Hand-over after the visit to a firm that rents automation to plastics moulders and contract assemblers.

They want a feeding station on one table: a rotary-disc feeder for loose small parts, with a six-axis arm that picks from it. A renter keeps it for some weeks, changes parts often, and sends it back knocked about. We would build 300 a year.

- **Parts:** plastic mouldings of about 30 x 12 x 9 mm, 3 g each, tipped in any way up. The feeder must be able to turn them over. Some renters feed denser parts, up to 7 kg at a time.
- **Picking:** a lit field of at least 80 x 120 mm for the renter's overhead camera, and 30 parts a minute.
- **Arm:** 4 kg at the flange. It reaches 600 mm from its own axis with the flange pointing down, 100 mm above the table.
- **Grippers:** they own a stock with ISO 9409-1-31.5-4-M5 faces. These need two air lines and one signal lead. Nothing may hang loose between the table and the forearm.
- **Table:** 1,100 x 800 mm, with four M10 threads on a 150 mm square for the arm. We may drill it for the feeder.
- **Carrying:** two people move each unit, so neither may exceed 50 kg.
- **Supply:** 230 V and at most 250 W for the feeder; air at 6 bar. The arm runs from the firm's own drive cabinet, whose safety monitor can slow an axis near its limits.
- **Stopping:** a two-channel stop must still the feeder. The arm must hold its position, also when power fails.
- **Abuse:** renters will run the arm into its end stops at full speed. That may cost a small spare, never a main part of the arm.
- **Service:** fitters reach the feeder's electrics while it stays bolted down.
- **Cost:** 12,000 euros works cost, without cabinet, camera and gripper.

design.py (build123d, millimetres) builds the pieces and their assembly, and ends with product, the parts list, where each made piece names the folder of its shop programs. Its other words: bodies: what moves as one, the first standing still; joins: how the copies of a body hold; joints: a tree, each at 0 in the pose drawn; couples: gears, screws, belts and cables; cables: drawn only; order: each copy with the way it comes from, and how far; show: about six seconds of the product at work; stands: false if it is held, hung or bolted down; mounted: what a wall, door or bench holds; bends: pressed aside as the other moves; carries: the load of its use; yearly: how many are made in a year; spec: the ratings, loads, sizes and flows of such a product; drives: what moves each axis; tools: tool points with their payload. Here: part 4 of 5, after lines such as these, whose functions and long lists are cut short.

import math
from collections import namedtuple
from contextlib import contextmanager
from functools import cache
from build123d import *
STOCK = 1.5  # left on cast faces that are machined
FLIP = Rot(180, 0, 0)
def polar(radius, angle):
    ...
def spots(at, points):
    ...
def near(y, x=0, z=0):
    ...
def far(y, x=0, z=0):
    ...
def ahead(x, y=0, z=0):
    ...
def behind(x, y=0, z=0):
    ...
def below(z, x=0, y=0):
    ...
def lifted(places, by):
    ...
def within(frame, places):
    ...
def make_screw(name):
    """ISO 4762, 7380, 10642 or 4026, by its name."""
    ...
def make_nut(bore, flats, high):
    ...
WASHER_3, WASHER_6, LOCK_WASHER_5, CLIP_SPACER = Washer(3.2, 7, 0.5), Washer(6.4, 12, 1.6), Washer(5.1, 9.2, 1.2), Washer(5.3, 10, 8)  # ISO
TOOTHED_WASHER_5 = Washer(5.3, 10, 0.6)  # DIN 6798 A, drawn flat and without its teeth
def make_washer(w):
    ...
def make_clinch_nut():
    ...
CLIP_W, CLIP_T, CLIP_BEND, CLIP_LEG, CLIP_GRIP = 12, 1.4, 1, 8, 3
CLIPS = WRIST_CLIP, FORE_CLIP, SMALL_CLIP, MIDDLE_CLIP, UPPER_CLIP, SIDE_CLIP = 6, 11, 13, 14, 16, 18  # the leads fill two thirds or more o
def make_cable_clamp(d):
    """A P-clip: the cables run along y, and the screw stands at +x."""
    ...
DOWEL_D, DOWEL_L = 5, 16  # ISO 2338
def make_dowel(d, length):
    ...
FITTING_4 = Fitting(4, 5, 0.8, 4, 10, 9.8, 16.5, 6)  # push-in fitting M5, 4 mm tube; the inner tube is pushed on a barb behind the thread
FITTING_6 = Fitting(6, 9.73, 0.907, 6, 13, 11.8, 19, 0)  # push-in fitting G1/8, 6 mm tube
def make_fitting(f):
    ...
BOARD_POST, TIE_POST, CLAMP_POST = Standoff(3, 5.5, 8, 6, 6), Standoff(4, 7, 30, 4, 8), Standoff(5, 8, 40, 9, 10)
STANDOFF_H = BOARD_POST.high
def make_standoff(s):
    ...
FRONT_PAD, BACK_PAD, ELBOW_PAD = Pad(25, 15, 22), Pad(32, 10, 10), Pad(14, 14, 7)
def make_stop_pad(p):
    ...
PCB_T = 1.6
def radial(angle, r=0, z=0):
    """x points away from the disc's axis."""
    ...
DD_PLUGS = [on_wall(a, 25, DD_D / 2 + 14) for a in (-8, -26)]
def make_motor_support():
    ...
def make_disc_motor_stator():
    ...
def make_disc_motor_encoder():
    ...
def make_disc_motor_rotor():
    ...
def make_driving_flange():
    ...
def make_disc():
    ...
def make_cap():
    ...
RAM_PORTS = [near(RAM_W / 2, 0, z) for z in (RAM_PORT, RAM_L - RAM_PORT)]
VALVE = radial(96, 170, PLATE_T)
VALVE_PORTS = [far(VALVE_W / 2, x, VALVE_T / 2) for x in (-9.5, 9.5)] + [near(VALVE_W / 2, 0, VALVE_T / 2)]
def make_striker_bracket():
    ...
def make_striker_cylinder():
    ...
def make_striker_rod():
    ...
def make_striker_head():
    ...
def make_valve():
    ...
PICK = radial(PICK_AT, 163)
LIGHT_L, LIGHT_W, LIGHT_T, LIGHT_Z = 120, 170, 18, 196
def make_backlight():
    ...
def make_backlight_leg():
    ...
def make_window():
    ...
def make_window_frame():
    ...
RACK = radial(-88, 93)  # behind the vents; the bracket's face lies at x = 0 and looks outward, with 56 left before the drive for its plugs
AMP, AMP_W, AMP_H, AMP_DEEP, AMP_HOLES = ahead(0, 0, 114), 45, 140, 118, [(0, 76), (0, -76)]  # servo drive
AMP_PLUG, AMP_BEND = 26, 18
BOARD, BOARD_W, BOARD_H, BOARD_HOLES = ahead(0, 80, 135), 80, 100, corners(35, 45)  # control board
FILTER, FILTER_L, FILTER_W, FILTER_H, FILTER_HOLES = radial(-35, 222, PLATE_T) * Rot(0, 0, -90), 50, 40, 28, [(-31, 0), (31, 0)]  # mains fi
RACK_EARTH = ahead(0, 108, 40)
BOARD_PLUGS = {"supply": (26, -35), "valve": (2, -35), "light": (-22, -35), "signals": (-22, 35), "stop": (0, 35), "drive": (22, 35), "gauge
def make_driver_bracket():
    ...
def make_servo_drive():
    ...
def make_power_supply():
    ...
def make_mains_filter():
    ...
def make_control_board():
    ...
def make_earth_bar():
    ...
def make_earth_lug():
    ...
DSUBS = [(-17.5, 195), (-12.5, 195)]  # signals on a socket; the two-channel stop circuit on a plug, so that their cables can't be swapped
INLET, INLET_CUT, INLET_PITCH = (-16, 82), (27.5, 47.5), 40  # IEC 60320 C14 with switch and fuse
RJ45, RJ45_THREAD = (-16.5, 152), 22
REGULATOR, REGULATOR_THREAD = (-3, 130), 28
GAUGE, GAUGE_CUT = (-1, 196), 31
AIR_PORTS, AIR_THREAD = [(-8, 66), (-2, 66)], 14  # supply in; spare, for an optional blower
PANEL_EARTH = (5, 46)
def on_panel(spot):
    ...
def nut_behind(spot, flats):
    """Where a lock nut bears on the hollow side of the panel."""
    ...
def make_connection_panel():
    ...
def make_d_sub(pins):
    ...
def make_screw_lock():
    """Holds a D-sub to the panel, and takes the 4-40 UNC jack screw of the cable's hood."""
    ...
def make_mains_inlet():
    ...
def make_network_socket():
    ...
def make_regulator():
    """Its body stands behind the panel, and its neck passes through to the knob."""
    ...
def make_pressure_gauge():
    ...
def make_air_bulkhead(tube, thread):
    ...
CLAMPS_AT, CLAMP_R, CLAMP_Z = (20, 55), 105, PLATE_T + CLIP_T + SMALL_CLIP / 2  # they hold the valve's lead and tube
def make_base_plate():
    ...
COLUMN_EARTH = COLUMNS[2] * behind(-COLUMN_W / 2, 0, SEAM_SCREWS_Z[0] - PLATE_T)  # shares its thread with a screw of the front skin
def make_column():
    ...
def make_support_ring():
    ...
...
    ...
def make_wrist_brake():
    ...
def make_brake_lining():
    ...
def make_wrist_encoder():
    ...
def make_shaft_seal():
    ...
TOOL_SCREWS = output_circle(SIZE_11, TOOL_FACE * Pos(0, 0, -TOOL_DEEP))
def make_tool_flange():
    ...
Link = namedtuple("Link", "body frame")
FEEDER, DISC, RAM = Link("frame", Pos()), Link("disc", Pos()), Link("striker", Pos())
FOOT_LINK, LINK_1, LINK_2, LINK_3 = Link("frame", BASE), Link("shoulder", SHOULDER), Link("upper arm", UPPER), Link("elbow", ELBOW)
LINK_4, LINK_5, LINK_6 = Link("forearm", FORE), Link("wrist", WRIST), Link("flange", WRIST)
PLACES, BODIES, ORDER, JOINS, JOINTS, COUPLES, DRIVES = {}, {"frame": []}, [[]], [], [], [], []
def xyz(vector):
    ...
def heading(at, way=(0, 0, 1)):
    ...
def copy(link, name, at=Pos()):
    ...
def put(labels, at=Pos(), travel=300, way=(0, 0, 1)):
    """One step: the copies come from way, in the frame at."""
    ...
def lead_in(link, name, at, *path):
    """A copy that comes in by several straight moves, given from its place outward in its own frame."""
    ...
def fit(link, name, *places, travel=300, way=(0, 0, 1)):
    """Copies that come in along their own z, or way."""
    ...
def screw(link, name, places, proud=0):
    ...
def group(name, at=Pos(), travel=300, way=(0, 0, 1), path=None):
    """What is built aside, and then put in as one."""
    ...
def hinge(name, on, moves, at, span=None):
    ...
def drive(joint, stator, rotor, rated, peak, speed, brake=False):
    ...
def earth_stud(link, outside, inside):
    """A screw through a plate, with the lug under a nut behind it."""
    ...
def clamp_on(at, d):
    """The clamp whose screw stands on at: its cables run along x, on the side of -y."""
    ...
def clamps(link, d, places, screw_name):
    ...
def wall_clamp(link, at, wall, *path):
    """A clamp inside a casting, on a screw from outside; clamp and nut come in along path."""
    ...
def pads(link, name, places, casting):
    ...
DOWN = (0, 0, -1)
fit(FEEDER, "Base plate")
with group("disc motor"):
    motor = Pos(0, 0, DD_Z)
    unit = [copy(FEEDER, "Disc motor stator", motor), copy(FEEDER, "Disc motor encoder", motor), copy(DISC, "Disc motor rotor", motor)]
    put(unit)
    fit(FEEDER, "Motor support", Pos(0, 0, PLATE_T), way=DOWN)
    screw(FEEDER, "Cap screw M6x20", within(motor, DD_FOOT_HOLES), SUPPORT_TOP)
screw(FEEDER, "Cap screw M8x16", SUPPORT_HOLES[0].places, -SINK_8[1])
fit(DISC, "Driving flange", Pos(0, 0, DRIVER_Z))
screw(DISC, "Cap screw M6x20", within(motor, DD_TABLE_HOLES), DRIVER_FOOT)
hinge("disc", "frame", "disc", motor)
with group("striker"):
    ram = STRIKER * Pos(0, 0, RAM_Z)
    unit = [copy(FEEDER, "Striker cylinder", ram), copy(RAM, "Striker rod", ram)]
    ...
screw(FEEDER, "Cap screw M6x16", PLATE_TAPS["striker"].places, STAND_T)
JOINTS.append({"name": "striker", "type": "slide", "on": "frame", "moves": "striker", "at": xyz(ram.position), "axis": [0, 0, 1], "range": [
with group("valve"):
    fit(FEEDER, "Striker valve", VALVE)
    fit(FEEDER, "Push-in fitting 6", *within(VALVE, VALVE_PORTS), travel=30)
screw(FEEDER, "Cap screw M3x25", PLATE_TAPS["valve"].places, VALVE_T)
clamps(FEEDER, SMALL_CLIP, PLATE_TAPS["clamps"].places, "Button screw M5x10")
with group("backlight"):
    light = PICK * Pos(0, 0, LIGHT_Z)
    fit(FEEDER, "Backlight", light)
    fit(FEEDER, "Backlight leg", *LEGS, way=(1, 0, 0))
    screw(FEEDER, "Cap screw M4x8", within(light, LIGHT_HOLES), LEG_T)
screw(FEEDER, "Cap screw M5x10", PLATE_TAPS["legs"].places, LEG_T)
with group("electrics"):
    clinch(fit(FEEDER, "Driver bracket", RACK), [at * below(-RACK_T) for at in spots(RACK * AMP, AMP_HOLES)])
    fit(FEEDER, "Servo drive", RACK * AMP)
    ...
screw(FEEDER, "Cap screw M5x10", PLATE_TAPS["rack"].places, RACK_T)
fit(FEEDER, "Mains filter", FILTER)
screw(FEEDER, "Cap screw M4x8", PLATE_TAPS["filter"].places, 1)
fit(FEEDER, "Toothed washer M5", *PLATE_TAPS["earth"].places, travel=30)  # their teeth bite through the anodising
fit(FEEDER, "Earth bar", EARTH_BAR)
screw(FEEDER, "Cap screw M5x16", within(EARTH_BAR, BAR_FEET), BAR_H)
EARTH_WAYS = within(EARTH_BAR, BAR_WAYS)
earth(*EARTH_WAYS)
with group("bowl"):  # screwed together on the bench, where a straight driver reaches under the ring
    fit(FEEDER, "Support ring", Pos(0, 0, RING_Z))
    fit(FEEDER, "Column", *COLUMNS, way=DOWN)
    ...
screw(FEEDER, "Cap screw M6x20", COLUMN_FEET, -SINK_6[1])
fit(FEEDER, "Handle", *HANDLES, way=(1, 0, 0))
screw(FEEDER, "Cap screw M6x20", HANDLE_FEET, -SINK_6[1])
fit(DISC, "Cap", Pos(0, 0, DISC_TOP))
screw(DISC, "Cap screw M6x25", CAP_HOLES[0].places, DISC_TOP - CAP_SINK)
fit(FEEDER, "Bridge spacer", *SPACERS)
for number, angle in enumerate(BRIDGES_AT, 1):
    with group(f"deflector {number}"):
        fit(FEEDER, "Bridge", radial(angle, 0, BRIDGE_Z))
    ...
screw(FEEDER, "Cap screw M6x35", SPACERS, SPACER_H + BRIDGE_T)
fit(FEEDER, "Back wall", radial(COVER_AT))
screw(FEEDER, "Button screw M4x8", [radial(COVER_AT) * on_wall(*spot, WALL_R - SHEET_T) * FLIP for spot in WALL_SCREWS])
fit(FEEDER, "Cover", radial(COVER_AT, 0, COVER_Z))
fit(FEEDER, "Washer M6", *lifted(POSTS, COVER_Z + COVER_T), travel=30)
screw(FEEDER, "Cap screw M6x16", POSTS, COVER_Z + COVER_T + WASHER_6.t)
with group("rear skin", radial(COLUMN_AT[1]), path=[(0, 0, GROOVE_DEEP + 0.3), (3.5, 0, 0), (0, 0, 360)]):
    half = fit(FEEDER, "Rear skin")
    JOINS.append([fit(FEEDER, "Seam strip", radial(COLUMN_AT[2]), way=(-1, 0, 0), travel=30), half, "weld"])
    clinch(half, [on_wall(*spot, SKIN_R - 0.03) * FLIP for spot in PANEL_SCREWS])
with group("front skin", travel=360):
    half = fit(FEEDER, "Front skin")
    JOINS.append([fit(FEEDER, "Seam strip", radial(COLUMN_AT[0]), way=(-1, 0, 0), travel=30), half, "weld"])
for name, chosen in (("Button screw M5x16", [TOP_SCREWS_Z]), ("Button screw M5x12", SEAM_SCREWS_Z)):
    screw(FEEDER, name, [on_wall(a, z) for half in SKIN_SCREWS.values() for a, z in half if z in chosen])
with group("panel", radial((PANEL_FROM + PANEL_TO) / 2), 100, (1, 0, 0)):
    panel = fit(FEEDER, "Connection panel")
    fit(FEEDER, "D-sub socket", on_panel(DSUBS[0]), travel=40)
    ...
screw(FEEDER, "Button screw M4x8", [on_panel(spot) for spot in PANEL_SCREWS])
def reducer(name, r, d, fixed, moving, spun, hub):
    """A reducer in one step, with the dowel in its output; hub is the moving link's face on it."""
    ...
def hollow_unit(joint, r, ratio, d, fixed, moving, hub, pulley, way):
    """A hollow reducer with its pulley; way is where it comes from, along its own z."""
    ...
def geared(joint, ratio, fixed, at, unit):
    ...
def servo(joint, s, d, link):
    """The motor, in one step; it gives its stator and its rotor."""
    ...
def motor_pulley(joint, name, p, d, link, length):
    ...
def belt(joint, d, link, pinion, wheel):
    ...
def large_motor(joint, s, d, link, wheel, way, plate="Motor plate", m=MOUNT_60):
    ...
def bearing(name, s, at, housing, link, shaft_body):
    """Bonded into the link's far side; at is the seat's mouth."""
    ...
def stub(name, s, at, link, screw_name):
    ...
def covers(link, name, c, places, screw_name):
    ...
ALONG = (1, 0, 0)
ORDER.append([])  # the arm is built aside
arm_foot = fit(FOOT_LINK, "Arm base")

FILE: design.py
pin = fit(FOOT_LINK, "Stop pin", STOP_PIN * Pos(0, 0, STOP_BUSH.t - STOP_PIN_L), travel=40)
JOINS += [[pin, arm_foot, "press"], [fit(FOOT_LINK, "Stop bush", STOP_PIN, travel=30), pin, "press"]]
wheel = hollow_unit("J1", SIZE_25, 80, J1, FOOT_LINK, LINK_1, J1_HUB, "Reducer pulley 25", 1)
screw(FOOT_LINK, "Cap screw M4x16", flange_circle(SIZE_25, J1.unit), SIZE_25.flange)
drive("J1", *large_motor("J1", J1_SERVO, J1, FOOT_LINK, wheel, -1, "Base motor plate", MOUNT_80), 63, 130, 375, True)
for at, side in zip(lifted(BASE_CLAMPS, -STOCK), (1, -1)):
    wall_clamp(FOOT_LINK, at, BOX_WALL - STOCK, (0, -8 * side, 0), (0, 0, -100))
with group("connector plate", BASE * TAIL):
    fit(FOOT_LINK, "Connector plate", TAIL)
    outer = TAIL * Pos(0, 0, TAIL_T)
    fit(FOOT_LINK, "Power socket", outer * Pos(*POWER_SOCKET.at), travel=40)
    fit(FOOT_LINK, "Arm socket", outer * Pos(*SIGNAL_SOCKET.at), travel=40)
    screw(FOOT_LINK, "Button screw M3x6", within(TAIL, PLUG_SCREWS), PLUG_T)
    fit(FOOT_LINK, "User socket", outer * Pos(*TAIL_USER), travel=30)
    fit(FOOT_LINK, "Air bulkhead 4", *spots(outer, TAIL_AIR), travel=40)
    fit(FOOT_LINK, "Lock nut M12", *[at * FLIP for at in spots(TAIL, TAIL_AIR)], travel=30)
    earth_stud(FOOT_LINK, outer * Pos(*TAIL_EARTH), TAIL * TAIL_LUG)
screw(FOOT_LINK, "Button screw M4x10", spots(TAIL, TAIL_SCREWS), TAIL_T)
fit(FOOT_LINK, "Base floor", way=DOWN)
screw(FOOT_LINK, "Countersunk screw M3x8", FLOOR_HOLES[0].places)

with group("shoulder"):
    shoulder = fit(LINK_1, "Shoulder")
    fit(LINK_1, "Stop plate", below(SHOULDER_LOW), travel=40)
    screw(LINK_1, "Cap screw M6x20", [below(SHOULDER_LOW, *spot) for spot in STOP_SCREWS], STOP_PLATE_T)
    pads(LINK_1, "Front stop pad", FRONT_PADS, shoulder)
    pads(LINK_1, "Stop pad", BACK_PADS, shoulder)
    JOINS += [[dowel, shoulder, "press"] for dowel in fit(LINK_1, "Dowel", *[far(BOX_END - DOWEL_L / 2, *spot) for spot in BOX_DOWELS], travel=30)]
screw(LINK_1, "Cap screw M4x14", J1_OUTPUT_SCREWS)
JOINS.append([fit(LINK_1, "J1 sleeve", Pos(0, 0, SHOULDER_FLOOR), travel=200), shoulder, "press"])
fit(LINK_1, "Hatch", HATCH, travel=100)
screw(LINK_1, "Button screw M3x8", spots(HATCH, HATCH_SCREWS), HATCH_T)
wheel = hollow_unit("J2", SIZE_25, 100, J2, LINK_1, LINK_2, J2_HUB, "Reducer pulley 25", 1)
screw(LINK_1, "Cap screw M4x20", flange_circle(SIZE_25, J2.unit), SIZE_25.flange)
upper_arm = fit(LINK_2, "Upper arm", way=(0, 1, 0))
screw(LINK_2, "Cap screw M4x14", output_circle(SIZE_25, far(-J2_WEB)))
screw(LINK_2, "Button screw M4x6", [J2_GREASE])
pads(LINK_2, "Small stop pad", J3_PADS, upper_arm)
bearing("Large bearing", BIG_SUPPORT, far(UPPER_HALF), upper_arm, LINK_2, "shoulder")
drive("J2", *large_motor("J2", J2_SERVO, J2, LINK_1, wheel, 1), 87, 150, 300, True)
fit(LINK_1, "Side plate", way=(0, 1, 0))
screw(LINK_1, "Cap screw M6x20", [far(SIDE_SPOT, *spot) for spot in BOX_BOLTS])
stub("Large stub", BIG_SUPPORT, J2_STUB, LINK_1, "Cap screw M4x12")
fit(LINK_1, "Standoff", *spots(CELL_BOARD, CELL_HOLES), travel=30)
fit(LINK_1, "Battery board", CELL_BOARD * Pos(0, 0, STANDOFF_H), travel=50)
screw(LINK_1, "Cap screw M3x6", spots(CELL_BOARD, CELL_HOLES), STANDOFF_H + PCB_T)

with group("elbow", UPPER, way=ALONG):
    elbow = fit(LINK_3, "Elbow")
    fit(LINK_3, "Stop collar", *STOP_BOLTS, travel=30)
    screw(LINK_3, "Cap screw M8x16", STOP_BOLTS, STOP_COLLAR.t)
    bearing("Large bearing", BIG_SUPPORT, far(ELBOW_HALF), elbow, LINK_3, "upper arm")
wheel = hollow_unit("J3", SIZE_20, 80, J3, LINK_2, LINK_3, J3_HUB, "Reducer pulley 20", -1)
screw(LINK_2, "Cap screw M3x14", flange_circle(SIZE_20, J3.unit * FLIP))
screw(LINK_3, "Cap screw M4x14", output_circle(SIZE_20, far(-J3_WEB)))
stub("Large stub", BIG_SUPPORT, J3_STUB, LINK_2, "Cap screw M4x12")
drive("J3", *large_motor("J3", J3_SERVO, J3, LINK_2, wheel, 1), 34, 70, 375, True)

wheel = hollow_unit("J4", SIZE_17, 50, J4, LINK_3, LINK_4, J4_HUB, "Reducer pulley 17", 1)
screw(LINK_3, "Cap screw M3x12", flange_circle(SIZE_17, J4.unit), SIZE_17.flange)
lower, upper = sorted([behind(J4_MOTOR_X - FRAME_40.flange, spot.Y, spot.Z) for spot in J4_SLOTS], key=lambda at: at.position.Z)
with group("J4 motor", ELBOW, 45, DOWN):
    unit = servo("J4", J4_SERVO, J4, LINK_3)
    fit(LINK_3, "Motor bracket", way=ALONG)
    fit(LINK_3, "Nut plate", NUT_PLATE, travel=40)
    screw(LINK_3, "Cap screw M4x12", [lower])
    pinion = motor_pulley("J4", "J4 motor pulley", PINION_J4, J4, LINK_3, 5)
screw(LINK_3, "Cap screw M4x10", spots(below(ELBOW_LOW), EAR_SCREWS), BRACKET_T)
belt("J4", J4, LINK_3, pinion, wheel)
fit(LINK_3, "Cap screw M4x12", upper, travel=150)
drive("J4", *unit, 16, 25, 480, True)
fit(LINK_3, "Lamp", LAMP, travel=40)

forearm = fit(LINK_4, "Forearm", way=ALONG)
screw(LINK_4, "Cap screw M3x12", output_circle(SIZE_17, ahead(FORE_WEB)))
JOINS.append([fit(LINK_4, "J4 sleeve", ahead(FORE_WEB), travel=400), forearm, "press"])
JOINS.append([fit(LINK_4, "Access plug", ACCESS, travel=200), forearm, "press"])
lead_in(LINK_4, "Clamp post", FORE_CLAMP * FLIP, (0, 0, -12), (0, -80, 0))
screw(LINK_4, "Countersunk screw M5x12", [POST_SCREW])
JOINS += [[lead_in(LINK_4, "Wrist coupler", at, (0, 0, 10), (0, 80, 0)), forearm, "glue"] for at in COUPLERS]
lead_in(LINK_4, f"Cable clamp {WRIST_CLIP}", clamp_on(WRIST_CLAMP, WRIST_CLIP), (0, 0, 20), (0, -90, 0))
screw(LINK_4, "Countersunk screw M5x16", [CLIP_SCREW])
lead_in(LINK_4, "Nut M5", WRIST_CLAMP * Pos(0, 0, CLIP_GRIP), (0, 0, 20), (90, 0, 0))
fit(LINK_4, "Push-in fitting 4", *TOOL_AIR, travel=30)
fit(LINK_4, "User socket", TOOL_USER, travel=30)

J6_SPUN = Link("J6 input", WRIST)
with group("wrist", FORE, way=ALONG):
    wrist = fit(LINK_5, "Wrist")
    with group("J6 brake", WRIST * J6, 80):
        put([copy(LINK_5, "J6 motor brake"), copy(J6_SPUN, "J6 brake lining", ahead(LINING_X))])
        fit(LINK_5, "J6 encoder", ENCODER, travel=30)
        screw(LINK_5, "Cap screw M2x6", spots(ENCODER, ENCODER_HOLES), PCB_T)
    screw(LINK_5, "Cap screw M2x6", BRAKE_SCREWS, BRAKE_EAR_T)
    stator = fit(LINK_5, "J6 motor stator", ahead(STACK_X), travel=80)
    with group("J6 reducer", WRIST * J6, 80):
        unit = [copy(LINK_5, "J6 reducer housing", J6), copy(LINK_6, "J6 reducer output", J6), copy(J6_SPUN, "J6 reducer input", J6)]
        put(unit)
        hub = fit(J6_SPUN, "Rotor hub", ahead(0), way=DOWN, travel=40)
        screw(J6_SPUN, "Set screw M3x6", [ahead(0) * HUB_SCREW], STUB_FLAT + 6 - HUB_COLLAR / 2)
        rotor = fit(J6_SPUN, "J6 motor rotor", ahead(STACK_X), way=DOWN, travel=40)
        magnet = fit(J6_SPUN, "Encoder magnet", ahead(HUB_REAR), way=DOWN, travel=20)
    screw(LINK_5, "Cap screw M2.5x8", short_circle(SIZE_11, J6), SIZE_11.flange)
    seal = fit(LINK_5, "Shaft seal", ahead(CUP_TO - SEAL_W), travel=40)
    fit(LINK_6, "Tool flange", ahead(0), travel=40)
    screw(LINK_6, "Cap screw M3x8", within(ahead(0), TOOL_SCREWS))
    screw(LINK_5, "Button screw M4x6", [GREASE_PORT])
    tie_post = fit(LINK_5, "Tie post", TIE_FOOT, travel=50)
    bearing("Small bearing", SMALL_SUPPORT, far(WRIST_HALF), wrist, LINK_5, "forearm")
    JOINS += [[stator, wrist, "glue"], [rotor, hub, "glue"], [magnet, hub, "glue"], [seal, wrist, "press"]]
geared("J6", 50, LINK_5, J6, unit)
drive("J6", stator, rotor, 3.5, 8.3, 600, True)

J5_SPUN = Link("J5 input", FORE)
with group("J5 reducer", FORE * J5.unit, 80, DOWN):
    unit = reducer("J5 reducer", SIZE_14, J5, LINK_4, LINK_5, J5_SPUN, J5_HUB)
geared("J5", 50, LINK_4, J5.unit, unit)
screw(LINK_4, "Cap screw M3x10", short_circle(SIZE_14, J5.unit * FLIP))
screw(LINK_5, "Cap screw M3x10", output_circle(SIZE_14, far(-J5_WEB)))
tie = copy(LINK_5, "Cable tie", TIE)
ORDER[-1].append({"put": [tie], "in_place": "tied"})
JOINS.append([tie, tie_post, "tie"])
stub("Small stub", SMALL_SUPPORT, J5_STUB, LINK_4, "Cap screw M3x10")
wheel = fit(J5_SPUN, "Wrist pulley", J5.belt, way=DOWN, travel=40)
screw(J5_SPUN, "Set screw M3x10", [J5.belt * ahead(STUB_FLAT + 10)])
with group("J5 motor", FORE * J5.motor):
    unit = servo("J5", J5_SERVO, J5, LINK_4)
    fit(LINK_4, "Small motor plate", J5.plate, travel=50)
    screw(LINK_4, "Cap screw M4x10", [at * FLIP for at in servo_circle(FRAME_40, J5.plate)], FRAME_40.flange)
    pinion = motor_pulley("J5", "J5 motor pulley", PINION_J5, J5, LINK_4, 3)
screw(LINK_4, "Cap screw M3x8", spots(J5.plate, MOUNT_40.slots), MOUNT_40.thick)
belt("J5", J5, LINK_4, pinion, wheel)
drive("J5", *unit, 5.4, 18, 480, True)

for link, at, d, name in ((LINK_1, SIDE_CLAMP, SIDE_CLIP, "Cap screw M5x20"), (LINK_2, UPPER_CLAMP, UPPER_CLIP, "Button screw M5x16")):
    fit(link, "Clamp spacer", at, travel=30)
    clamps(link, d, lifted([at], CLIP_SPACER.t), name)
wall_clamp(LINK_3, ELBOW_CLAMP, ELBOW_WALL, (0, -28, 0), (0, 0, -30), (-100, 0, 0))
lead_in(LINK_4, f"Cable clamp {FORE_CLIP}", clamp_on(FORE_CLAMP, FORE_CLIP), (0, 0, 12), (80, 0, 0))
lead_in(LINK_4, "Nut M5", FORE_CLAMP * Pos(0, 0, CLIP_GRIP), (0, 0, 12), (0, 80, 0))
covers(LINK_1, "Shoulder cover", SHOULDER_COVER, [CHEEK * near(CHEEK_RIM), CHEEK * far(CHEEK_RIM)], "Cap screw M4x20")
covers(LINK_2, "Upper cover", UPPER_COVER, [near(LOBE_RIM), far(LOBE_RIM)], "Cap screw M4x25")
lead_in(LINK_3, "Elbow cover", below(ELBOW_LOW), (0, 0, 22.5), (-300, 0, 0))
for at in spots(below(ELBOW_LOW - BELLY_COVER.floor), BELLY_SCREWS):
    lead_in(LINK_3, "Cap screw M4x25", at, (0, 0, 44), (-300, 0, 0))
for at in (near(FORE_HALF), far(FORE_HALF)):
    lead_in(LINK_4, "Forearm cover", at, (8, 0, 7.4), (12, 0, 0), (0, 0, 150))
    screw(LINK_4, "Button screw M3x8", spots(at, FORE_SCREWS), COVER_WALL)
fit(LINK_3, "Rear plate", REAR, travel=40)
screw(LINK_3, "Button screw M3x8", spots(REAR, REAR_SCREWS), REAR_T)
arm_steps = ORDER.pop()
ORDER[-1] += [{"group": "arm", "steps": arm_steps}, {"put": ["@arm"], "from": [0, 1, 0], "travel": 600}]

BLADE_REACH, PICK_LIFT = 125, 40
for number, at in enumerate(PARTS, 1):
    if math.hypot(at.position.X, at.position.Y) < BLADE_REACH:
        JOINS.append([copy(DISC, "Workpiece", at), "Disc-1", "rests"])
    else:
        copy(Link(f"part {number}", Pos()), "Workpiece", at)
        JOINTS.append({"name": f"loose part {number}", "type": "slide", "on": "disc", "moves": f"part {number}", "at": xyz(at.position), "axis": [0, 0, 1], "range": [0, PICK_LIFT], "loose": True})
under_cover = [f"Workpiece-{number}" for number, at in enumerate(PARTS, 1) if at.position.X < -65]
ORDER[-1].append({"put": under_cover, "path": [[0, 0, 25], [190, -60, 0], [0, 0, 400]]})
put([f"Workpiece-{number}" for number, at in enumerate(PARTS, 1) if at.position.X >= -65], travel=100)

# J1 to J3 have stops just past these ranges, and bring 129, 63 and 27 J at full speed. The cabinet's safety monitor brakes them over the last 70, 60 and 45 degrees,
# down to a fiftieth of full speed at the ends, and brings J4 to J6, which have no stops, to rest at theirs.
# In the last 25 degrees at either end of J3 the forearm lies in the fork, and the controller holds J4 within 5 of 0 or 180.
J1_POSE, J2_POSE, J3_POSE, J5_POSE = HEADING - BASE_HEADING, 90 - UPPER_RISE, FORE_RISE - UPPER_RISE + 90, TOOL_RISE - FORE_RISE
hinge("J1", "frame", "shoulder", BASE * J1.unit, [-170 - J1_POSE, 170 - J1_POSE])
hinge("J2", "shoulder", "upper arm", UPPER * far(0), [-65 - J2_POSE, 160 - J2_POSE])
hinge("J3", "upper arm", "elbow", ELBOW * far(0), [J3_POSE - 225, J3_POSE + 45])
hinge("J4", "elbow", "forearm", ELBOW * ahead(J4_OUT), [-200 - FORE_ROLL, 200 - FORE_ROLL])
hinge("J5", "forearm", "wrist", WRIST * far(0), [J5_POSE - 135, J5_POSE + 135])
hinge("J6", "wrist", "flange", WRIST * ahead(FLANGE_X), [-360, 360])
JOINTS.sort(key=lambda joint: joint["name"].count(" "))


# ================================================================ CABLES AND TUBES
def via(link, point, way, at=Pos()):
    return [link.body, xyz((link.frame * at * Pos(*point)).position), heading(link.frame * at, Vector(way).normalized())]


def leaving(link, at, x=0, y=0, z=0):
    return via(link, (x, y, z), (0, 0, 1), at)


def entering(link, at, x=0, y=0, z=0):
    return via(link, (x, y, z), DOWN, at)


def cable(d, finish, *through):
    return {"d": d, "finish": finish, "through": list(through)}


POWER, SIGNAL, AIR, EARTH_WIRE = "orange rubber", "grey rubber", "blue plastic", "green rubber"


def in_clip(link, at, d, way):
    """Where the bundle enters and leaves the clamp whose screw stands on at."""
    middle = clamp_on(at, d) * Pos(0, 0, CLIP_T + d / 2) * Rot(0, 0, -90)
    return [via(link, (k * way * CLIP_W / 2, 0, 0), (way, 0, 0), middle) for k in (-1, 1)]


def packed(share, *points):
    """Points of the bundle, where its leads lie at this share of their free spacing."""
    return [(point, share) for point in points]


# The arm's harness runs as one bundle along this line, through the middle of each joint. It is clamped on every link, and lies slack between the clamps.
# A lead for a link's own motor or cell goes through that link's clamp with the rest, and turns back to its plug.
TO_SHOULDER = [
    *packed(1, via(FOOT_LINK, (0, 0, 104), (0, 0, 1)), via(LINK_1, (0, 0, 184), (0, 0, 1)), via(LINK_1, (122, 56, 9), (0, 1, 0), CHEEK)),
    *packed(0.8, via(LINK_1, (92, 85, 6), (-1, 0, 0), CHEEK)),
    *packed(0.7, *in_clip(LINK_1, SIDE_CLAMP * Pos(0, 0, CLIP_SPACER.t), SIDE_CLIP, -1)),
]
THROUGH_J2 = TO_SHOULDER + packed(1, via(LINK_1, (28, 85, 0), (-1, 0, 0), CHEEK), via(LINK_1, (0, 58, 0), (0, -1, 0), CHEEK), via(LINK_2, (0, 38, 0), (0, -1, 0)), via(LINK_2, (30, 10, 0), (1, 0, 0)))
TO_UPPER_ARM = [
    *THROUGH_J2,
    *packed(0.7, via(LINK_2, (84, 37, 0), (1, 0.4, 0))),
    *packed(1, via(LINK_2, (116, 62, 0), (1, 1, 0))),
    *packed(0.6, *in_clip(LINK_2, UPPER_CLAMP * Pos(0, 0, CLIP_SPACER.t), UPPER_CLIP, -1)),
]
TO_ELBOW = [
    *TO_UPPER_ARM,
    *packed(1, via(LINK_2, (UPPER_L - 28, 84, 0), (1, 0, 0)), via(LINK_2, (UPPER_L, 58, 0), (0, -1, 0))),
    *packed(0.7, via(LINK_3, (-32, 20, 3), (-1, 0, 0.1))),
    *packed(0.52, *in_clip(LINK_3, ELBOW_CLAMP * below(-ELBOW_WALL), MIDDLE_CLIP, -1)),
]
TRUNK = [
    *TO_ELBOW,
    *packed(1, via(LINK_3, (-104, 12, 4), (0, -1, -0.2)), via(LINK_3, (-84, -8, 0), (1, 0, 0)), via(LINK_3, (-40, 4, -6), (1, 0, 0)), via(LINK_3, (9, 0, 0), (1, 0, 0))),
    *packed(0.8, via(LINK_4, (FORE_WEB + 3, 0, 0), (1, 0, 0)), in_clip(LINK_4, FORE_CLAMP, FORE_CLIP, -1)[1]),
]


def strand(stretch, across_by, aside_by):
    """The points of a stretch of the bundle, for the lead that lies at this place in it."""
    first = len(THROUGH_J2)
    ways, sides = [Vector(way) for (_, _, way), _ in TRUNK], {first: Vector(heading(UPPER))}
    for k, j in [*[(k, k - 1) for k in range(first + 1, len(TRUNK))], *[(k, k + 1) for k in range(first - 1, -1, -1)]]:
        sides[k] = sides[j] - (ways[j] + ways[k]) * (sides[j].dot(ways[k]) / (1 + ways[j].dot(ways[k])))
    return [[body, xyz(Vector(point) + (sides[k] * across_by + ways[k].cross(sides[k]) * aside_by) * share), way] for k, ((body, point, way), share) in enumerate(stretch)]


def swerve(start, end):
    """Two points of a lead that look the same way, and the middle of the S between them."""
    (body, a, way), (_, b, _) = start, end
    step = Vector(b) - Vector(a)
    return [start, [body, xyz(Vector(a) + step / 2), xyz(step.normalized() * 2 * step.normalized().dot(Vector(way)) - Vector(way))], end]


def through_base(start, side, pin=None):
    """From the connector plate through a clamp and past the motor of J1; the leads of one socket lie in a ring round an air tube."""
    y, z = (0, 0) if pin is None else polar(4.4, pin * (720 / 7, 45)[side])
    middle = Pos((BASE_CLAMPS[side] * below(-BOX_WALL) * Pos(0, -MIDDLE_CLIP / 2 - CLIP_LEG, MIDDLE_CLIP / 2 + CLIP_T)).position)
    enters, leaves = [via(FOOT_LINK, (x, y, z), (1, 0, 0), middle) for x in (-CLIP_W / 2, 52)]
    return [*swerve(start, enters), leaves]


def from_plug(side, pin):
    s = SOCKETS[side]
    return through_base(entering(FOOT_LINK, TAIL * Pos(*s.at, TAIL_T - PLUG_REAR), *polar(s.body / 3, 45 * pin)), side, pin)


def from_port(spot, depth, side, pin=None):
    return through_base(entering(FOOT_LINK, TAIL * Pos(*spot, TAIL_T - depth)), side, pin)


def to_servo(link, s, d, socket):
    return entering(link, d.motor * servo_sockets(s)[socket])


def in_cheek(*points):
    return [via(LINK_1, point, way, CHEEK) for point, way in points]


def to_j2_motor(place, socket, x, y, z):
    back = in_cheek(((38, y - 3, z / 2 + 4), (0, 0.25, 1)), ((53, y, z), (1, 0, 0)), ((68, y, z - 6), (1, -0.1, -0.6)), ((92, y - 4, 22), (1, -0.3, -0.1)), ((x, 63, 19), (0.1, -1, -0.2)))
    return [*strand(TO_SHOULDER, *place), *back, to_servo(LINK_1, J2_SERVO, J2, socket)]


def to_cell(place):
    back = in_cheek(((40, 87, -16), (0, 0.2, -1)), ((54, 90, -29), (1, 0.1, 0)), ((92, 93, -19), (1, 0.1, 0.4)), ((143, 95, 10), (1, 0, 0)))
    return [*strand(TO_SHOULDER, *place), *back, entering(LINK_1, CELL_BOARD, *CELL_PLUG, STANDOFF_H + PCB_T + 6)]


def to_j3_motor(place, socket):
    k = (1, -1)[socket]
    back = [((198, 90, 19), (0, -0.1, 1)), ((181, 87, 36), (-1, -0.1, 0)), ((116, 62, 20), (-1, -0.9, 0)), ((89, 40, 28), (-1, -0.5, 0.6)), ((66, 32, 41), (-1, -0.3, 0)), ((51, 25, 26), (0, -0.3, -1)), ((68, 20.5, 10), (1, 0, 0))]
    return [*strand(TO_UPPER_ARM, *place), *[via(LINK_2, (x, y, k * z), (u, v, k * w)) for (x, y, z), (u, v, w) in back], to_servo(LINK_2, J3_SERVO, J3, socket)]


def to_j5_motor(place, socket):
    *before, last = strand(TRUNK, *CORE[place])
    return [*before, *swerve(last, to_servo(LINK_4, J5_SERVO, J5, socket))]

def up_the_hump(y):
    return [via(LINK_4, (107, 2 * y / 3, 30), (-1, 0, 0)), via(LINK_4, (91.5, y, 45), (0, 0, 1)), via(LINK_4, (HUMP_FRONT - 5, y, PORTS_Z), (1, 0, 0))]


def to_hump(at):
    return [via(LINK_4, (124, at.position.Y / 3, 15), (0, 0, 1)), *up_the_hump(at.position.Y)]


def at_coupler(at, end, y=0):
    return via(LINK_4, (end * COUPLER_L / 2, y, COUPLER_H / 2), (1, 0, 0), at)


def to_coupler(place, at):
    *before, last = strand(TRUNK, *CORE[place])
    return [*before, *swerve(last, at_coupler(at, -1))]


def to_wrist(start, a, b, tied):
    """From a coupler through the clip, in a slack loop before the J5 motor, along the prong and through the stub of J5 to the tie; a and b are the lead's place among the three."""
    x, y, z = (clamp_on(WRIST_CLAMP, WRIST_CLIP) * Pos(0, 0, CLIP_T + WRIST_CLIP / 2)).position
    channel = (CHANNEL_FLOOR + FORE_HALF) / 2
    clip = [((x + a, y + k * CLIP_W / 2, z + b), (0, -1, 0)) for k in (1, -1)]
    loop = [((x + a, -33 + b, -20), (0, 0, 1)), ((x + a, -10, 34 - b), (0, 1, 0)), ((x + a, 24, 18 - b), (0.1, 1, -0.6))]
    prong = [((208, channel - a, 8 - b), (1, 0, -0.2)), ((245, channel - a, -9 - b), (1, 0, 0)), ((FORE_L - 14, channel - a, -2 * b), (1, 0, 0))]
    return [start, *[via(LINK_4, *point) for point in clip + loop + prong], *[entering(LINK_5, TIE, *tied[:2], z) for z in (6, 0)]]


def round_j1(side):
    return [via(FOOT_LINK, (-4, side * 49, 36), (1, 0, -0.7)), via(FOOT_LINK, (18, side * 31, 20), (0, -side, -0.2))]


def in_drum(angle, r, z, way):
    return via(FEEDER, (0, 0, 0), way, radial(angle, r, z))


def to_lug(link, at):
    return via(link, (19, 0, 3), (-1, 0, 0), at)


def from_lug(at):
    return via(FEEDER, (19, 0, 3), (1, 0, 0), at)


def in_clamps(lift):
    return [in_drum(a, CLAMP_R, CLAMP_Z + lift, (0, 1, 0)) for a in CLAMPS_AT]


def in_rack(point, way):
    return via(FEEDER, point, way, RACK)


def board_plug(name, end=entering):
    return end(FEEDER, RACK * BOARD, *BOARD_PLUGS[name], STANDOFF_H + PCB_T + 8)


def drive_lead(x, y, way, end=entering):
    """A lead of the servo drive runs straight for the length of its plug, and then bends to or from way."""
    bend = via(FEEDER, (x + way[0] * AMP_BEND, y + way[1] * AMP_BEND, AMP_DEEP + 6 + AMP_PLUG + AMP_BEND), [k * (1 if end is leaving else -1) for k in (*way, 0)], RACK * AMP)
    points = [end(FEEDER, RACK * AMP, x, y, AMP_DEEP + 6 + z) for z in (0, AMP_PLUG)] + [bend]
    return points if end is leaving else points[::-1]


def fitting_end(at, end=entering):
    return end(FEEDER, at, z=FITTING_6.high)


CORE = [(0, 0), *[polar(4.3, 60 * k) for k in range(6)]]  # the leads that go on through J4
REGULATOR_IN, REGULATOR_OUT = [on_panel(REGULATOR) * side(30, 0, -26) for side in (near, far)]

# Feeder, mains: 110 to 230 V, 4 A fuse. Inlet with switch and fuse > filter > servo drive and 24 V supply; the earth core goes along to each.
# Feeder, earth: inlet > brass bar > the panel, whose screws bond the rear skin; the bare column that carries the front skin; the driver bracket. No coated face lies in these paths.
# Feeder, disc: the servo drive (8.5 A peak) feeds the direct-drive motor and reads its encoder; commands come by the network socket.
# Feeder, 24 V 2.2 A: supply > control board > valve (0.1 A), backlight (0.5 A), pressure gauge and the inputs on the D-sub socket.
# Feeder, stop: the cell's two-channel button and door switch close the D-sub plug; open, they take off the drive's torque and the valve's 24 V, so the striker drops.
# Feeder, air 6 bar: inlet > regulator > valve > both ends of the striker; the regulator's gauge port > gauge. The second port is spare, and not piped.
# Arm, power socket (13 A a pole): the cabinet's drives feed J1 to J5 (200 V, 8.5 A peak at most) and J6 (48 V, 5 A peak); the 24 V brakes (0.4 A each, 0.13 A on J6) share their motors' cables.
# Arm, J6: at 600 deg/s and peak torque its winding needs 31 V against the back-EMF and 10 V for 4.7 A. Its brake holds 5 N m at the flange.
# Arm, signal socket: six encoders (5 V, 0.1 A each), the lamp (24 V), and the 3.6 V cell that keeps the encoders' turn counts.
# Arm, earth: the power socket's first contact > its own stud on the connector plate; the earth core of each motor's cable bonds that motor and its link.
# A cable of several cores is drawn as one, without the plugs at its ends
# Arm, stop: the drives brake the axes, then the cabinet cuts them and lets all six brakes fall; at a power failure they fall at once.
# Arm, tool: its lead (24 V, 1 A) and two air tubes end on the forearm. Everything that passes J4 unplugs in the forearm, and is drawn back through the sleeve to change that belt.
CABLES = [
    cable(6, POWER, entering(FEEDER, on_panel(INLET), 0, 8, -24), in_drum(-18, 220, 62, (-0.2, -0.3, -1)), via(FEEDER, (-FILTER_L / 2, 0, 16), (1, 0, 0), FILTER)),
    cable(3, EARTH_WIRE, entering(FEEDER, on_panel(INLET), 0, -14, -24), in_drum(-16, 205, 47, (0, 0, -1)), to_lug(FEEDER, EARTH_WAYS[2])),
    cable(3, EARTH_WIRE, from_lug(EARTH_WAYS[1]), in_drum(-13, 210, 44, (0, 0.2, 1)), in_drum(0, 236, 92, (0.6, 1, 0.3)), in_drum(5, 264, 80, (0.3, 0, -1)), to_lug(FEEDER, nut_behind(PANEL_EARTH, 10))),
    cable(3, EARTH_WIRE, from_lug(EARTH_WAYS[0]), in_drum(-12, 214, 40, (0, 0.2, 1)), *[in_drum(a, 247, z, (0, 1, 0)) for a, z in ((12, 40), (45, 30), (80, 30))], in_drum(102, 250, 42, (0, 1, 0)), to_lug(FEEDER, COLUMN_EARTH)),
    cable(3, EARTH_WIRE, from_lug(EARTH_WAYS[3]), in_drum(-23, 196, 30, (-1, -0.1, 0.2)), to_lug(FEEDER, RACK * RACK_EARTH)),
    cable(6, POWER, via(FEEDER, (FILTER_L / 2, 8, 16), (1, 0, 0), FILTER), in_rack((112, 98, 62), (0.5, -1, 0.9)), in_rack((150, 52, 130), (0.4, -0.6, 0.7)), *drive_lead(-10, 40, (1, 0))),
    cable(5, POWER, via(FEEDER, (FILTER_L / 2, -8, 16), (1, 0, 0), FILTER), in_rack((88, 50, 30), (0, -1, 0)), in_rack((80, -50, 30), (-0.1, -1, 0)), in_rack((55, -100, 66), (-0.3, -0.3, 1)), in_rack((16, -108, 89), (-1, 0, 0))),
    cable(4, POWER, in_rack((16, -60, 89), (1, 0, 0)), in_rack((52, -52, 60), (0.2, 0.3, -1)), in_rack((58, 0, 33), (0, 1, 0)), in_rack((55, 80, 62), (0, 0.5, 1)), board_plug("supply")),
    cable(6, POWER, *drive_lead(-10, -35, (1, 0), leaving), in_rack((122, 82, 78), (-0.8, 0.8, 0)), in_rack((40, 160, 84), (-1, 0.3, 0.1)), in_drum(-12, 140, 98, (-1, 0.5, 0.1)), entering(FEEDER, motor * DD_PLUGS[0])),
    cable(5, SIGNAL, *drive_lead(12, -45, (1, 0), leaving), in_rack((112, 84, 62), (-0.8, 0.8, 0)), in_rack((30, 148, 70), (-1, 0.3, 0.2)), in_rack((-22, 132, 94), (-0.6, -1, 0.3)), entering(FEEDER, motor * DD_PLUGS[1])),
    cable(5, SIGNAL, entering(FEEDER, on_panel(RJ45), z=-20), in_drum(-26, 225, 172, (0, -1, 0.4)), in_drum(-57, 236, 190, (0.2, -1, 0)), *drive_lead(12, 45, (1, 0))),
    cable(4, SIGNAL, board_plug("drive", leaving), in_rack((120, 75, 136), (1, -0.2, -0.4)), *drive_lead(12, 0, (1, 0))),
    cable(4, SIGNAL, entering(FEEDER, on_panel(DSUBS[0]), z=-9), in_drum(-27, 232, 202, (-0.3, -1, 0)), in_rack((66, 105, 186), (-0.2, -1, -0.3)), board_plug("signals")),
    cable(4, SIGNAL, entering(FEEDER, on_panel(DSUBS[1]), z=-9), in_drum(-24, 238, 210, (-0.3, -1, 0)), in_rack((58, 120, 192), (-0.2, -1, -0.3)), board_plug("stop")),
    cable(4, SIGNAL, entering(FEEDER, on_panel(GAUGE), -7, 6, -28), in_drum(-12, 222, 190, (-0.3, -1, -0.3)), in_rack((62, 115, 148), (-0.1, -1, -0.3)), board_plug("gauge")),
    cable(4, SIGNAL, board_plug("light", leaving), in_rack((42, 135, 116), (-0.3, 1, 0.3)), in_drum(-17, 128, 155, (-0.3, 1, 0.3)), via(FEEDER, (-50, -66, 176), (0, 0.4, 1), PICK), via(FEEDER, (-50, -62, LIGHT_Z), (0, 0, 1), PICK)),
    cable(4, SIGNAL, board_plug("valve", leaving), in_rack((35, 142, 62), (-0.7, 0.6, -0.4)), in_drum(-12, 112, 24, (-0.2, 1, -0.1)), *in_clamps(-3.2), via(FEEDER, (-85, -25, 9), (0, 1, 0), VALVE), via(FEEDER, (-68, 0, 9), (1, 0, 0), VALVE)),
    cable(6, AIR, entering(FEEDER, on_panel(AIR_PORTS[0]), z=-16), in_drum(-9, 222, 48, (0, 0, -1)), in_drum(-6, 237, 29, (1, 0.8, 0)), in_drum(-3, 252, 48, (0, 0, 1)), via(FEEDER, (0, 0, 0), DOWN, REGULATOR_IN)),
    cable(4, AIR, entering(FEEDER, on_panel(REGULATOR), z=-42), in_drum(-6, 208, 160, (0, 0, 1)), leaving(FEEDER, on_panel(GAUGE), 0, -7, -28)),
    cable(6, AIR, leaving(FEEDER, REGULATOR_OUT), in_drum(4, 236, 182, (-0.4, 1, 0)), in_drum(14, 205, 160, (-0.9, 0.3, -0.8)), in_drum(2, 125, 75, (-0.7, -0.3, -1)), in_drum(2, 106, 36, (-0.1, 1, -0.9)), *in_clamps(2.2), in_drum(69, 125, 25, (1, 0.7, 0)), fitting_end(VALVE * VALVE_PORTS[2])),
    cable(6, AIR, fitting_end(VALVE * VALVE_PORTS[0], leaving), in_drum(119, 180, 70, (0, 0, 1)), in_drum(120, 196, 132, (0.2, 0.3, 1)), fitting_end(ram * RAM_PORTS[0])),
    cable(6, AIR, fitting_end(VALVE * VALVE_PORTS[1], leaving), in_drum(117, 200, 75, (0, 0, 1)), in_drum(119, 208, 172, (0, 0.3, 1)), fitting_end(ram * RAM_PORTS[1])),
    cable(3, EARTH_WIRE, entering(FOOT_LINK, TAIL * Pos(*POWER_SOCKET.at, TAIL_T - PLUG_REAR)), via(FOOT_LINK, (2, -16, -26), (1, 0.5, 0), TAIL), via(FOOT_LINK, (26, -8, -15), (0.3, -0.2, 1), TAIL), to_lug(FOOT_LINK, TAIL * TAIL_LUG)),
    cable(5, POWER, *from_plug(0, 0), *round_j1(1), to_servo(FOOT_LINK, J1_SERVO, J1, 0)),
    cable(4, SIGNAL, *from_plug(1, 0), *round_j1(-1), to_servo(FOOT_LINK, J1_SERVO, J1, 1)),
    cable(5, POWER, *from_plug(0, 1), *to_j2_motor((4.5, 7.8), 0, 115, 89, 38)),
    cable(4, SIGNAL, *from_plug(1, 1), *to_j2_motor((-4.5, 7.8), 1, 120, 94, 34)),
    cable(4, SIGNAL, *from_plug(1, 2), *to_cell((0, -9))),
    cable(5, POWER, *from_plug(0, 2), *to_j3_motor((4.5, -7.8), 0)),
    cable(4, SIGNAL, *from_plug(1, 3), *to_j3_motor((-4.5, -7.8), 1)),
    cable(4, POWER, *from_plug(0, 3), *strand(TO_ELBOW, 9, 0), via(LINK_3, (-100, 20, -12), (0.1, -0.6, -1)), to_servo(LINK_3, J4_SERVO, J4, 0)),
    cable(3.5, SIGNAL, *from_plug(1, 4), *strand(TO_ELBOW, -9, 0), via(LINK_3, (-103, 24, -12), (0.1, -0.4, -1)), to_servo(LINK_3, J4_SERVO, J4, 1)),
    cable(3.5, SIGNAL, *from_plug(1, 5), *strand(TO_ELBOW, 8.3, 4.5), via(LINK_3, (-100, 17, 18), (0, -1, 0.3)), via(LINK_3, (-66, 0, 23), (1, 0, 0)), via(LINK_3, (0, 0, -14), (0, 0, 1), LAMP)),
    cable(3.5, POWER, *from_plug(0, 4), *to_j5_motor(1, 0)),
    cable(3.5, SIGNAL, *from_plug(1, 6), *to_j5_motor(2, 1)),
    cable(4, POWER, *from_plug(0, 5), *to_coupler(3, POWER_COUPLER)),
    cable(3, SIGNAL, *from_plug(1, 7), *to_coupler(4, ENCODER_COUPLER)),
    cable(3, POWER, *to_wrist(at_coupler(POWER_COUPLER, 1, 1.5), 0, -1.5, TIED[0]), via(LINK_5, (BRAKE_REAR, -1, LEAD_WAY + 1.5), (1, 0, 0.1)), via(LINK_5, (STACK_X - COIL_L, 0, LEAD_WAY + 1.5), (1, 0, 0))),
    cable(2, POWER, *to_wrist(at_coupler(POWER_COUPLER, 1, -2), -2, 0, TIED[1]), via(LINK_5, (BRAKE_REAR, 2, 8), (1, 0, 0))),
    cable(3, SIGNAL, *to_wrist(at_coupler(ENCODER_COUPLER, 1), 0, 1.5, TIED[2]), via(LINK_5, (1, 0, PCB_T + 1.5), (1, 0, 0), ENCODER)),
    cable(3, SIGNAL, *from_port(TAIL_USER, 7, 0, 6), *to_coupler(0, TOOL_COUPLER)),
    cable(3, SIGNAL, at_coupler(TOOL_COUPLER, 1), via(LINK_4, (185, 4, -8), (0, 0, 1)), via(LINK_4, (155, 2, 27), (-1, 0, 0)), *up_the_hump(TOOL_USER.position.Y)),
    cable(4, AIR, *from_port(TAIL_AIR[0], 16, 0), *strand(TRUNK, *CORE[5]), *to_hump(TOOL_AIR[1])),
    cable(4, AIR, *from_port(TAIL_AIR[1], 16, 1), *strand(TRUNK, *CORE[6]), *to_hump(TOOL_AIR[0])),
]

if __name__ == "__main__":
    base_plate = make_base_plate()
    disc_motor_stator = make_disc_motor_stator()
    disc_motor_encoder = make_disc_motor_encoder()
    disc_motor_rotor = make_disc_motor_rotor()
    motor_support = make_motor_support()
    cap_screw_m6x20 = make_screw("ISO4762 M6x20")
    cap_screw_m8x16 = make_screw("ISO4762 M8x16")
    driving_flange = make_driving_flange()
    striker_cylinder = make_striker_cylinder()
    striker_rod = make_striker_rod()
    striker_bracket = make_striker_bracket()
    cap_screw_m6x16 = make_screw("ISO4762 M6x16")
    push_in_fitting_6 = make_fitting(FITTING_6)
    striker_head = make_striker_head()
    striker_valve = make_valve()
    cap_screw_m3x25 = make_screw("ISO4762 M3x25")
    cable_clamp_13 = make_cable_clamp(SMALL_CLIP)
    button_screw_m5x10 = make_screw("ISO7380 M5x10")
    backlight = make_backlight()
    backlight_leg = make_backlight_leg()
    cap_screw_m4x8 = make_screw("ISO4762 M4x8")
    cap_screw_m5x10 = make_screw("ISO4762 M5x10")
    driver_bracket = make_driver_bracket()
    clinch_nut_m4 = make_clinch_nut()
    servo_drive = make_servo_drive()
    cap_screw_m4x10 = make_screw("ISO4762 M4x10")
    power_supply = make_power_supply()
    cap_screw_m3x6 = make_screw("ISO4762 M3x6")
    standoff = make_standoff(BOARD_POST)
    control_board = make_control_board()
    earth_lug = make_earth_lug()
    lock_washer_m5 = make_washer(LOCK_WASHER_5)
    cap_screw_m5x8 = make_screw("ISO4762 M5x8")
    mains_filter = make_mains_filter()
    toothed_washer_m5 = make_washer(TOOTHED_WASHER_5)
    earth_bar = make_earth_bar()
    cap_screw_m5x16 = make_screw("ISO4762 M5x16")
    support_ring = make_support_ring()
    column = make_column()
    cap_screw_m6x25 = make_screw("ISO4762 M6x25")
    deck = make_deck()
    window_frame = make_window_frame()
    countersunk_screw_m4x8 = make_screw("ISO10642 M4x8")
    window = make_window()
    disc = make_disc()
    right_rim = make_right_rim()
    left_rim = make_left_rim()
    rim_insert = make_rim_insert()
    cap_screw_m5x35 = make_screw("ISO4762 M5x35")
    cover_post = make_cover_post()
    cap_screw_m6x70 = make_screw("ISO4762 M6x70")
    handle = make_handle()
    cap = make_cap()
    bridge_spacer = make_bridge_spacer()
    bridge = make_bridge()
    slider = make_slider()
    cap_screw_m4x12 = make_screw("ISO4762 M4x12")
    button_screw_m4x8 = make_screw("ISO7380 M4x8")
    blade = make_blade()
    cap_screw_m6x35 = make_screw("ISO4762 M6x35")
    back_wall = make_back_wall()
    cover = make_cover()
    washer_m6 = make_washer(WASHER_6)
    rear_skin = make_rear_skin()
    seam_strip = make_seam_strip()
    front_skin = make_front_skin()
    button_screw_m5x12 = make_screw("ISO7380 M5x12")
    connection_panel = make_connection_panel()
    d_sub_socket = make_d_sub(False)
    d_sub_plug = make_d_sub(True)
    screw_lock = make_screw_lock()
    washer_m3 = make_washer(WASHER_3)
    mains_inlet = make_mains_inlet()
    button_screw_m3x8 = make_screw("ISO7380 M3x8")
    network_socket = make_network_socket()
    lock_nut_m22 = make_nut(RJ45_THREAD, 27, 5)
    regulator = make_regulator()
    lock_nut_m28 = make_nut(REGULATOR_THREAD, 32, 6)
    pressure_gauge = make_pressure_gauge()
    air_bulkhead_6 = make_air_bulkhead(6, AIR_THREAD)
    lock_nut_m14 = make_nut(AIR_THREAD, 17, 4)
    nut_m5 = make_nut(5, 8, 4.7)
    arm_base = make_arm_base()
    stop_pin = make_dowel(STOP_PIN_D, STOP_PIN_L)
    stop_bush = make_washer(STOP_BUSH)
    j1_reducer_housing = make_reducer_housing(SIZE_25)
    j1_reducer_output = make_reducer_output(SIZE_25)
    j1_reducer_input = make_reducer_input(SIZE_25)
    dowel_4x8 = make_dowel(SIZE_25.pin, PIN_L)
    reducer_pulley_25 = make_reducer_pulley_25()
    cap_screw_m3x8 = make_screw("ISO4762 M3x8")
    cap_screw_m4x16 = make_screw("ISO4762 M4x16")
    j1_motor_stator = make_servo_stator(J1_SERVO)
    j1_motor_rotor = make_servo_rotor(J1_SERVO)
    j1_motor_encoder = make_servo_encoder(J1_SERVO.frame)
    j1_motor_brake = make_servo_brake(J1_SERVO.frame)
    base_motor_plate = make_base_motor_plate()
    cap_screw_m5x12 = make_screw("ISO4762 M5x12")
    motor_pulley_5m = make_motor_pulley(PINION_5M)
    set_screw_m4x8 = make_screw("ISO4026 M4x8")
    j1_belt = make_belt(J1_BELT)
    cable_clamp_14 = make_cable_clamp(MIDDLE_CLIP)
    button_screw_m5x16 = make_screw("ISO7380 M5x16")
    connector_plate = make_connector_plate()
    power_socket = make_arm_socket(POWER_SOCKET)
    arm_socket = make_arm_socket(SIGNAL_SOCKET)
    button_screw_m3x6 = make_screw("ISO7380 M3x6")
    user_socket = make_user_socket()
    air_bulkhead_4 = make_air_bulkhead(4, ARM_AIR_THREAD)
    lock_nut_m12 = make_nut(ARM_AIR_THREAD, 14, 4)
    button_screw_m4x10 = make_screw("ISO7380 M4x10")
    base_floor = make_base_floor()
    countersunk_screw_m3x8 = make_screw("ISO10642 M3x8")
    shoulder = make_shoulder()
    stop_plate = make_stop_plate()
    front_stop_pad = make_stop_pad(FRONT_PAD)
    stop_pad = make_stop_pad(BACK_PAD)
    dowel = make_dowel(DOWEL_D, DOWEL_L)
    cap_screw_m4x14 = make_screw("ISO4762 M4x14")
    j1_sleeve = make_j1_sleeve()
    hatch = make_hatch()
    j2_reducer_housing = make_reducer_housing(SIZE_25)
    j2_reducer_output = make_reducer_output(SIZE_25)
    j2_reducer_input = make_reducer_input(SIZE_25)
    cap_screw_m4x20 = make_screw("ISO4762 M4x20")
    upper_arm = make_upper_arm()
    button_screw_m4x6 = make_screw("ISO7380 M4x6")
    small_stop_pad = make_stop_pad(ELBOW_PAD)
    large_bearing_outer_ring = make_bearing_ring(BIG_SUPPORT, True)
    large_bearing_inner_ring = make_bearing_ring(BIG_SUPPORT, False)
    j2_motor_stator = make_servo_stator(J2_SERVO)
    j2_motor_rotor = make_servo_rotor(J2_SERVO)
    j2_motor_encoder = make_servo_encoder(J2_SERVO.frame)
    j2_motor_brake = make_servo_brake(J2_SERVO.frame)
    motor_plate = make_motor_plate()
    j2_belt = make_belt(J2_BELT)
    side_plate = make_side_plate()
    large_stub = make_large_stub()
    battery_board = make_battery_board()
    elbow = make_elbow()
    stop_collar = make_washer(STOP_COLLAR)
    j3_reducer_housing = make_reducer_housing(SIZE_20)
    j3_reducer_output = make_reducer_output(SIZE_20)
    j3_reducer_input = make_reducer_input(SIZE_20)
    reducer_pulley_20 = make_reducer_pulley_20()
    cap_screw_m3x14 = make_screw("ISO4762 M3x14")
    j3_motor_stator = make_servo_stator(J3_SERVO)
    j3_motor_rotor = make_servo_rotor(J3_SERVO)
    j3_motor_encoder = make_servo_encoder(J3_SERVO.frame)
    j3_motor_brake = make_servo_brake(J3_SERVO.frame)
    j3_belt = make_belt(J3_BELT)
    j4_reducer_housing = make_reducer_housing(SIZE_17)
    j4_reducer_output = make_reducer_output(SIZE_17)
    j4_reducer_input = make_reducer_input(SIZE_17)
    dowel_3x8 = make_dowel(SIZE_17.pin, PIN_L)
    reducer_pulley_17 = make_reducer_pulley_17()
    cap_screw_m3x12 = make_screw("ISO4762 M3x12")
    j4_motor_stator = make_servo_stator(J4_SERVO)
    j4_motor_rotor = make_servo_rotor(J4_SERVO)
    j4_motor_encoder = make_servo_encoder(J4_SERVO.frame)
    j4_motor_brake = make_servo_brake(J4_SERVO.frame)
    motor_bracket = make_motor_bracket()
    nut_plate = make_nut_plate()
    j4_motor_pulley = make_motor_pulley(PINION_J4)
    set_screw_m4x5 = make_screw("ISO4026 M4x5")
    j4_belt = make_belt(J4_BELT)
    lamp = make_lamp()
    forearm = make_forearm()
    j4_sleeve = make_j4_sleeve()
    access_plug = make_access_plug()
    clamp_post = make_standoff(CLAMP_POST)
    countersunk_screw_m5x12 = make_screw("ISO10642 M5x12")
    wrist_coupler = make_wrist_coupler()
    cable_clamp_6 = make_cable_clamp(WRIST_CLIP)
    countersunk_screw_m5x16 = make_screw("ISO10642 M5x16")
    push_in_fitting_4 = make_fitting(FITTING_4)
    wrist = make_wrist()
    j6_motor_brake = make_wrist_brake()
    j6_brake_lining = make_brake_lining()
    j6_encoder = make_wrist_encoder()
    cap_screw_m2x6 = make_screw("ISO4762 M2x6")
    j6_motor_stator = make_frameless_stator()
    j6_reducer_housing = make_short_housing(SIZE_11)
    j6_reducer_output = make_short_output(SIZE_11)
    j6_reducer_input = make_short_input(SIZE_11)
    rotor_hub = make_rotor_hub()
    set_screw_m3x6 = make_screw("ISO4026 M3x6")
    j6_motor_rotor = make_frameless_rotor()
    encoder_magnet = make_encoder_magnet()
    cap_screw_m2_5x8 = make_screw("ISO4762 M2.5x8")
    shaft_seal = make_shaft_seal()
    tool_flange = make_tool_flange()
    tie_post = make_standoff(TIE_POST)
    small_bearing_outer_ring = make_bearing_ring(SMALL_SUPPORT, True)
    small_bearing_inner_ring = make_bearing_ring(SMALL_SUPPORT, False)
    j5_reducer_housing = make_short_housing(SIZE_14)
    j5_reducer_output = make_short_output(SIZE_14)
    j5_reducer_input = make_short_input(SIZE_14)
    cap_screw_m3x10 = make_screw("ISO4762 M3x10")
    cable_tie = make_cable_tie()
    small_stub = make_small_stub()
    wrist_pulley = make_wrist_pulley()
    set_screw_m3x10 = make_screw("ISO4026 M3x10")
    j5_motor_stator = make_servo_stator(J5_SERVO)
    j5_motor_rotor = make_servo_rotor(J5_SERVO)
    j5_motor_encoder = make_servo_encoder(J5_SERVO.frame)
    j5_motor_brake = make_servo_brake(J5_SERVO.frame)
    small_motor_plate = make_small_motor_plate()
    j5_motor_pulley = make_motor_pulley(PINION_J5)
    set_screw_m3x3 = make_screw("ISO4026 M3x3")
    j5_belt = make_belt(J5_BELT)
    clamp_spacer = make_washer(CLIP_SPACER)
    cable_clamp_18 = make_cable_clamp(SIDE_CLIP)
    cable_clamp_16 = make_cable_clamp(UPPER_CLIP)
    cap_screw_m5x20 = make_screw("ISO4762 M5x20")
    cable_clamp_11 = make_cable_clamp(FORE_CLIP)
    shoulder_cover = make_shoulder_cover()
    upper_cover = make_upper_cover()
    cap_screw_m4x25 = make_screw("ISO4762 M4x25")
    elbow_cover = make_elbow_cover()
    forearm_cover = make_forearm_cover()
    rear_plate = make_rear_plate()
    workpiece = make_workpiece()

    assembly = Compound(children=[
        *[at * base_plate for at in PLACES["Base plate"]],  # Base plate
        *[at * disc_motor_stator for at in PLACES["Disc motor stator"]],  # Disc motor stator
        *[at * disc_motor_encoder for at in PLACES["Disc motor encoder"]],  # Disc motor encoder
        *[at * disc_motor_rotor for at in PLACES["Disc motor rotor"]],  # Disc motor rotor
        *[at * motor_support for at in PLACES["Motor support"]],  # Motor support
        *[at * cap_screw_m6x20 for at in PLACES["Cap screw M6x20"]],  # Cap screw M6x20
        *[at * cap_screw_m8x16 for at in PLACES["Cap screw M8x16"]],  # Cap screw M8x16
        *[at * driving_flange for at in PLACES["Driving flange"]],  # Driving flange
        *[at * striker_cylinder for at in PLACES["Striker cylinder"]],  # Striker cylinder
        *[at * striker_rod for at in PLACES["Striker rod"]],  # Striker rod
        *[at * striker_bracket for at in PLACES["Striker bracket"]],  # Striker bracket
        *[at * cap_screw_m6x16 for at in PLACES["Cap screw M6x16"]],  # Cap screw M6x16
        *[at * push_in_fitting_6 for at in PLACES["Push-in fitting 6"]],  # Push-in fitting 6
        *[at * striker_head for at in PLACES["Striker head"]],  # Striker head
        *[at * striker_valve for at in PLACES["Striker valve"]],  # Striker valve
        *[at * cap_screw_m3x25 for at in PLACES["Cap screw M3x25"]],  # Cap screw M3x25
        *[at * cable_clamp_13 for at in PLACES["Cable clamp 13"]],  # Cable clamp 13
        *[at * button_screw_m5x10 for at in PLACES["Button screw M5x10"]],  # Button screw M5x10
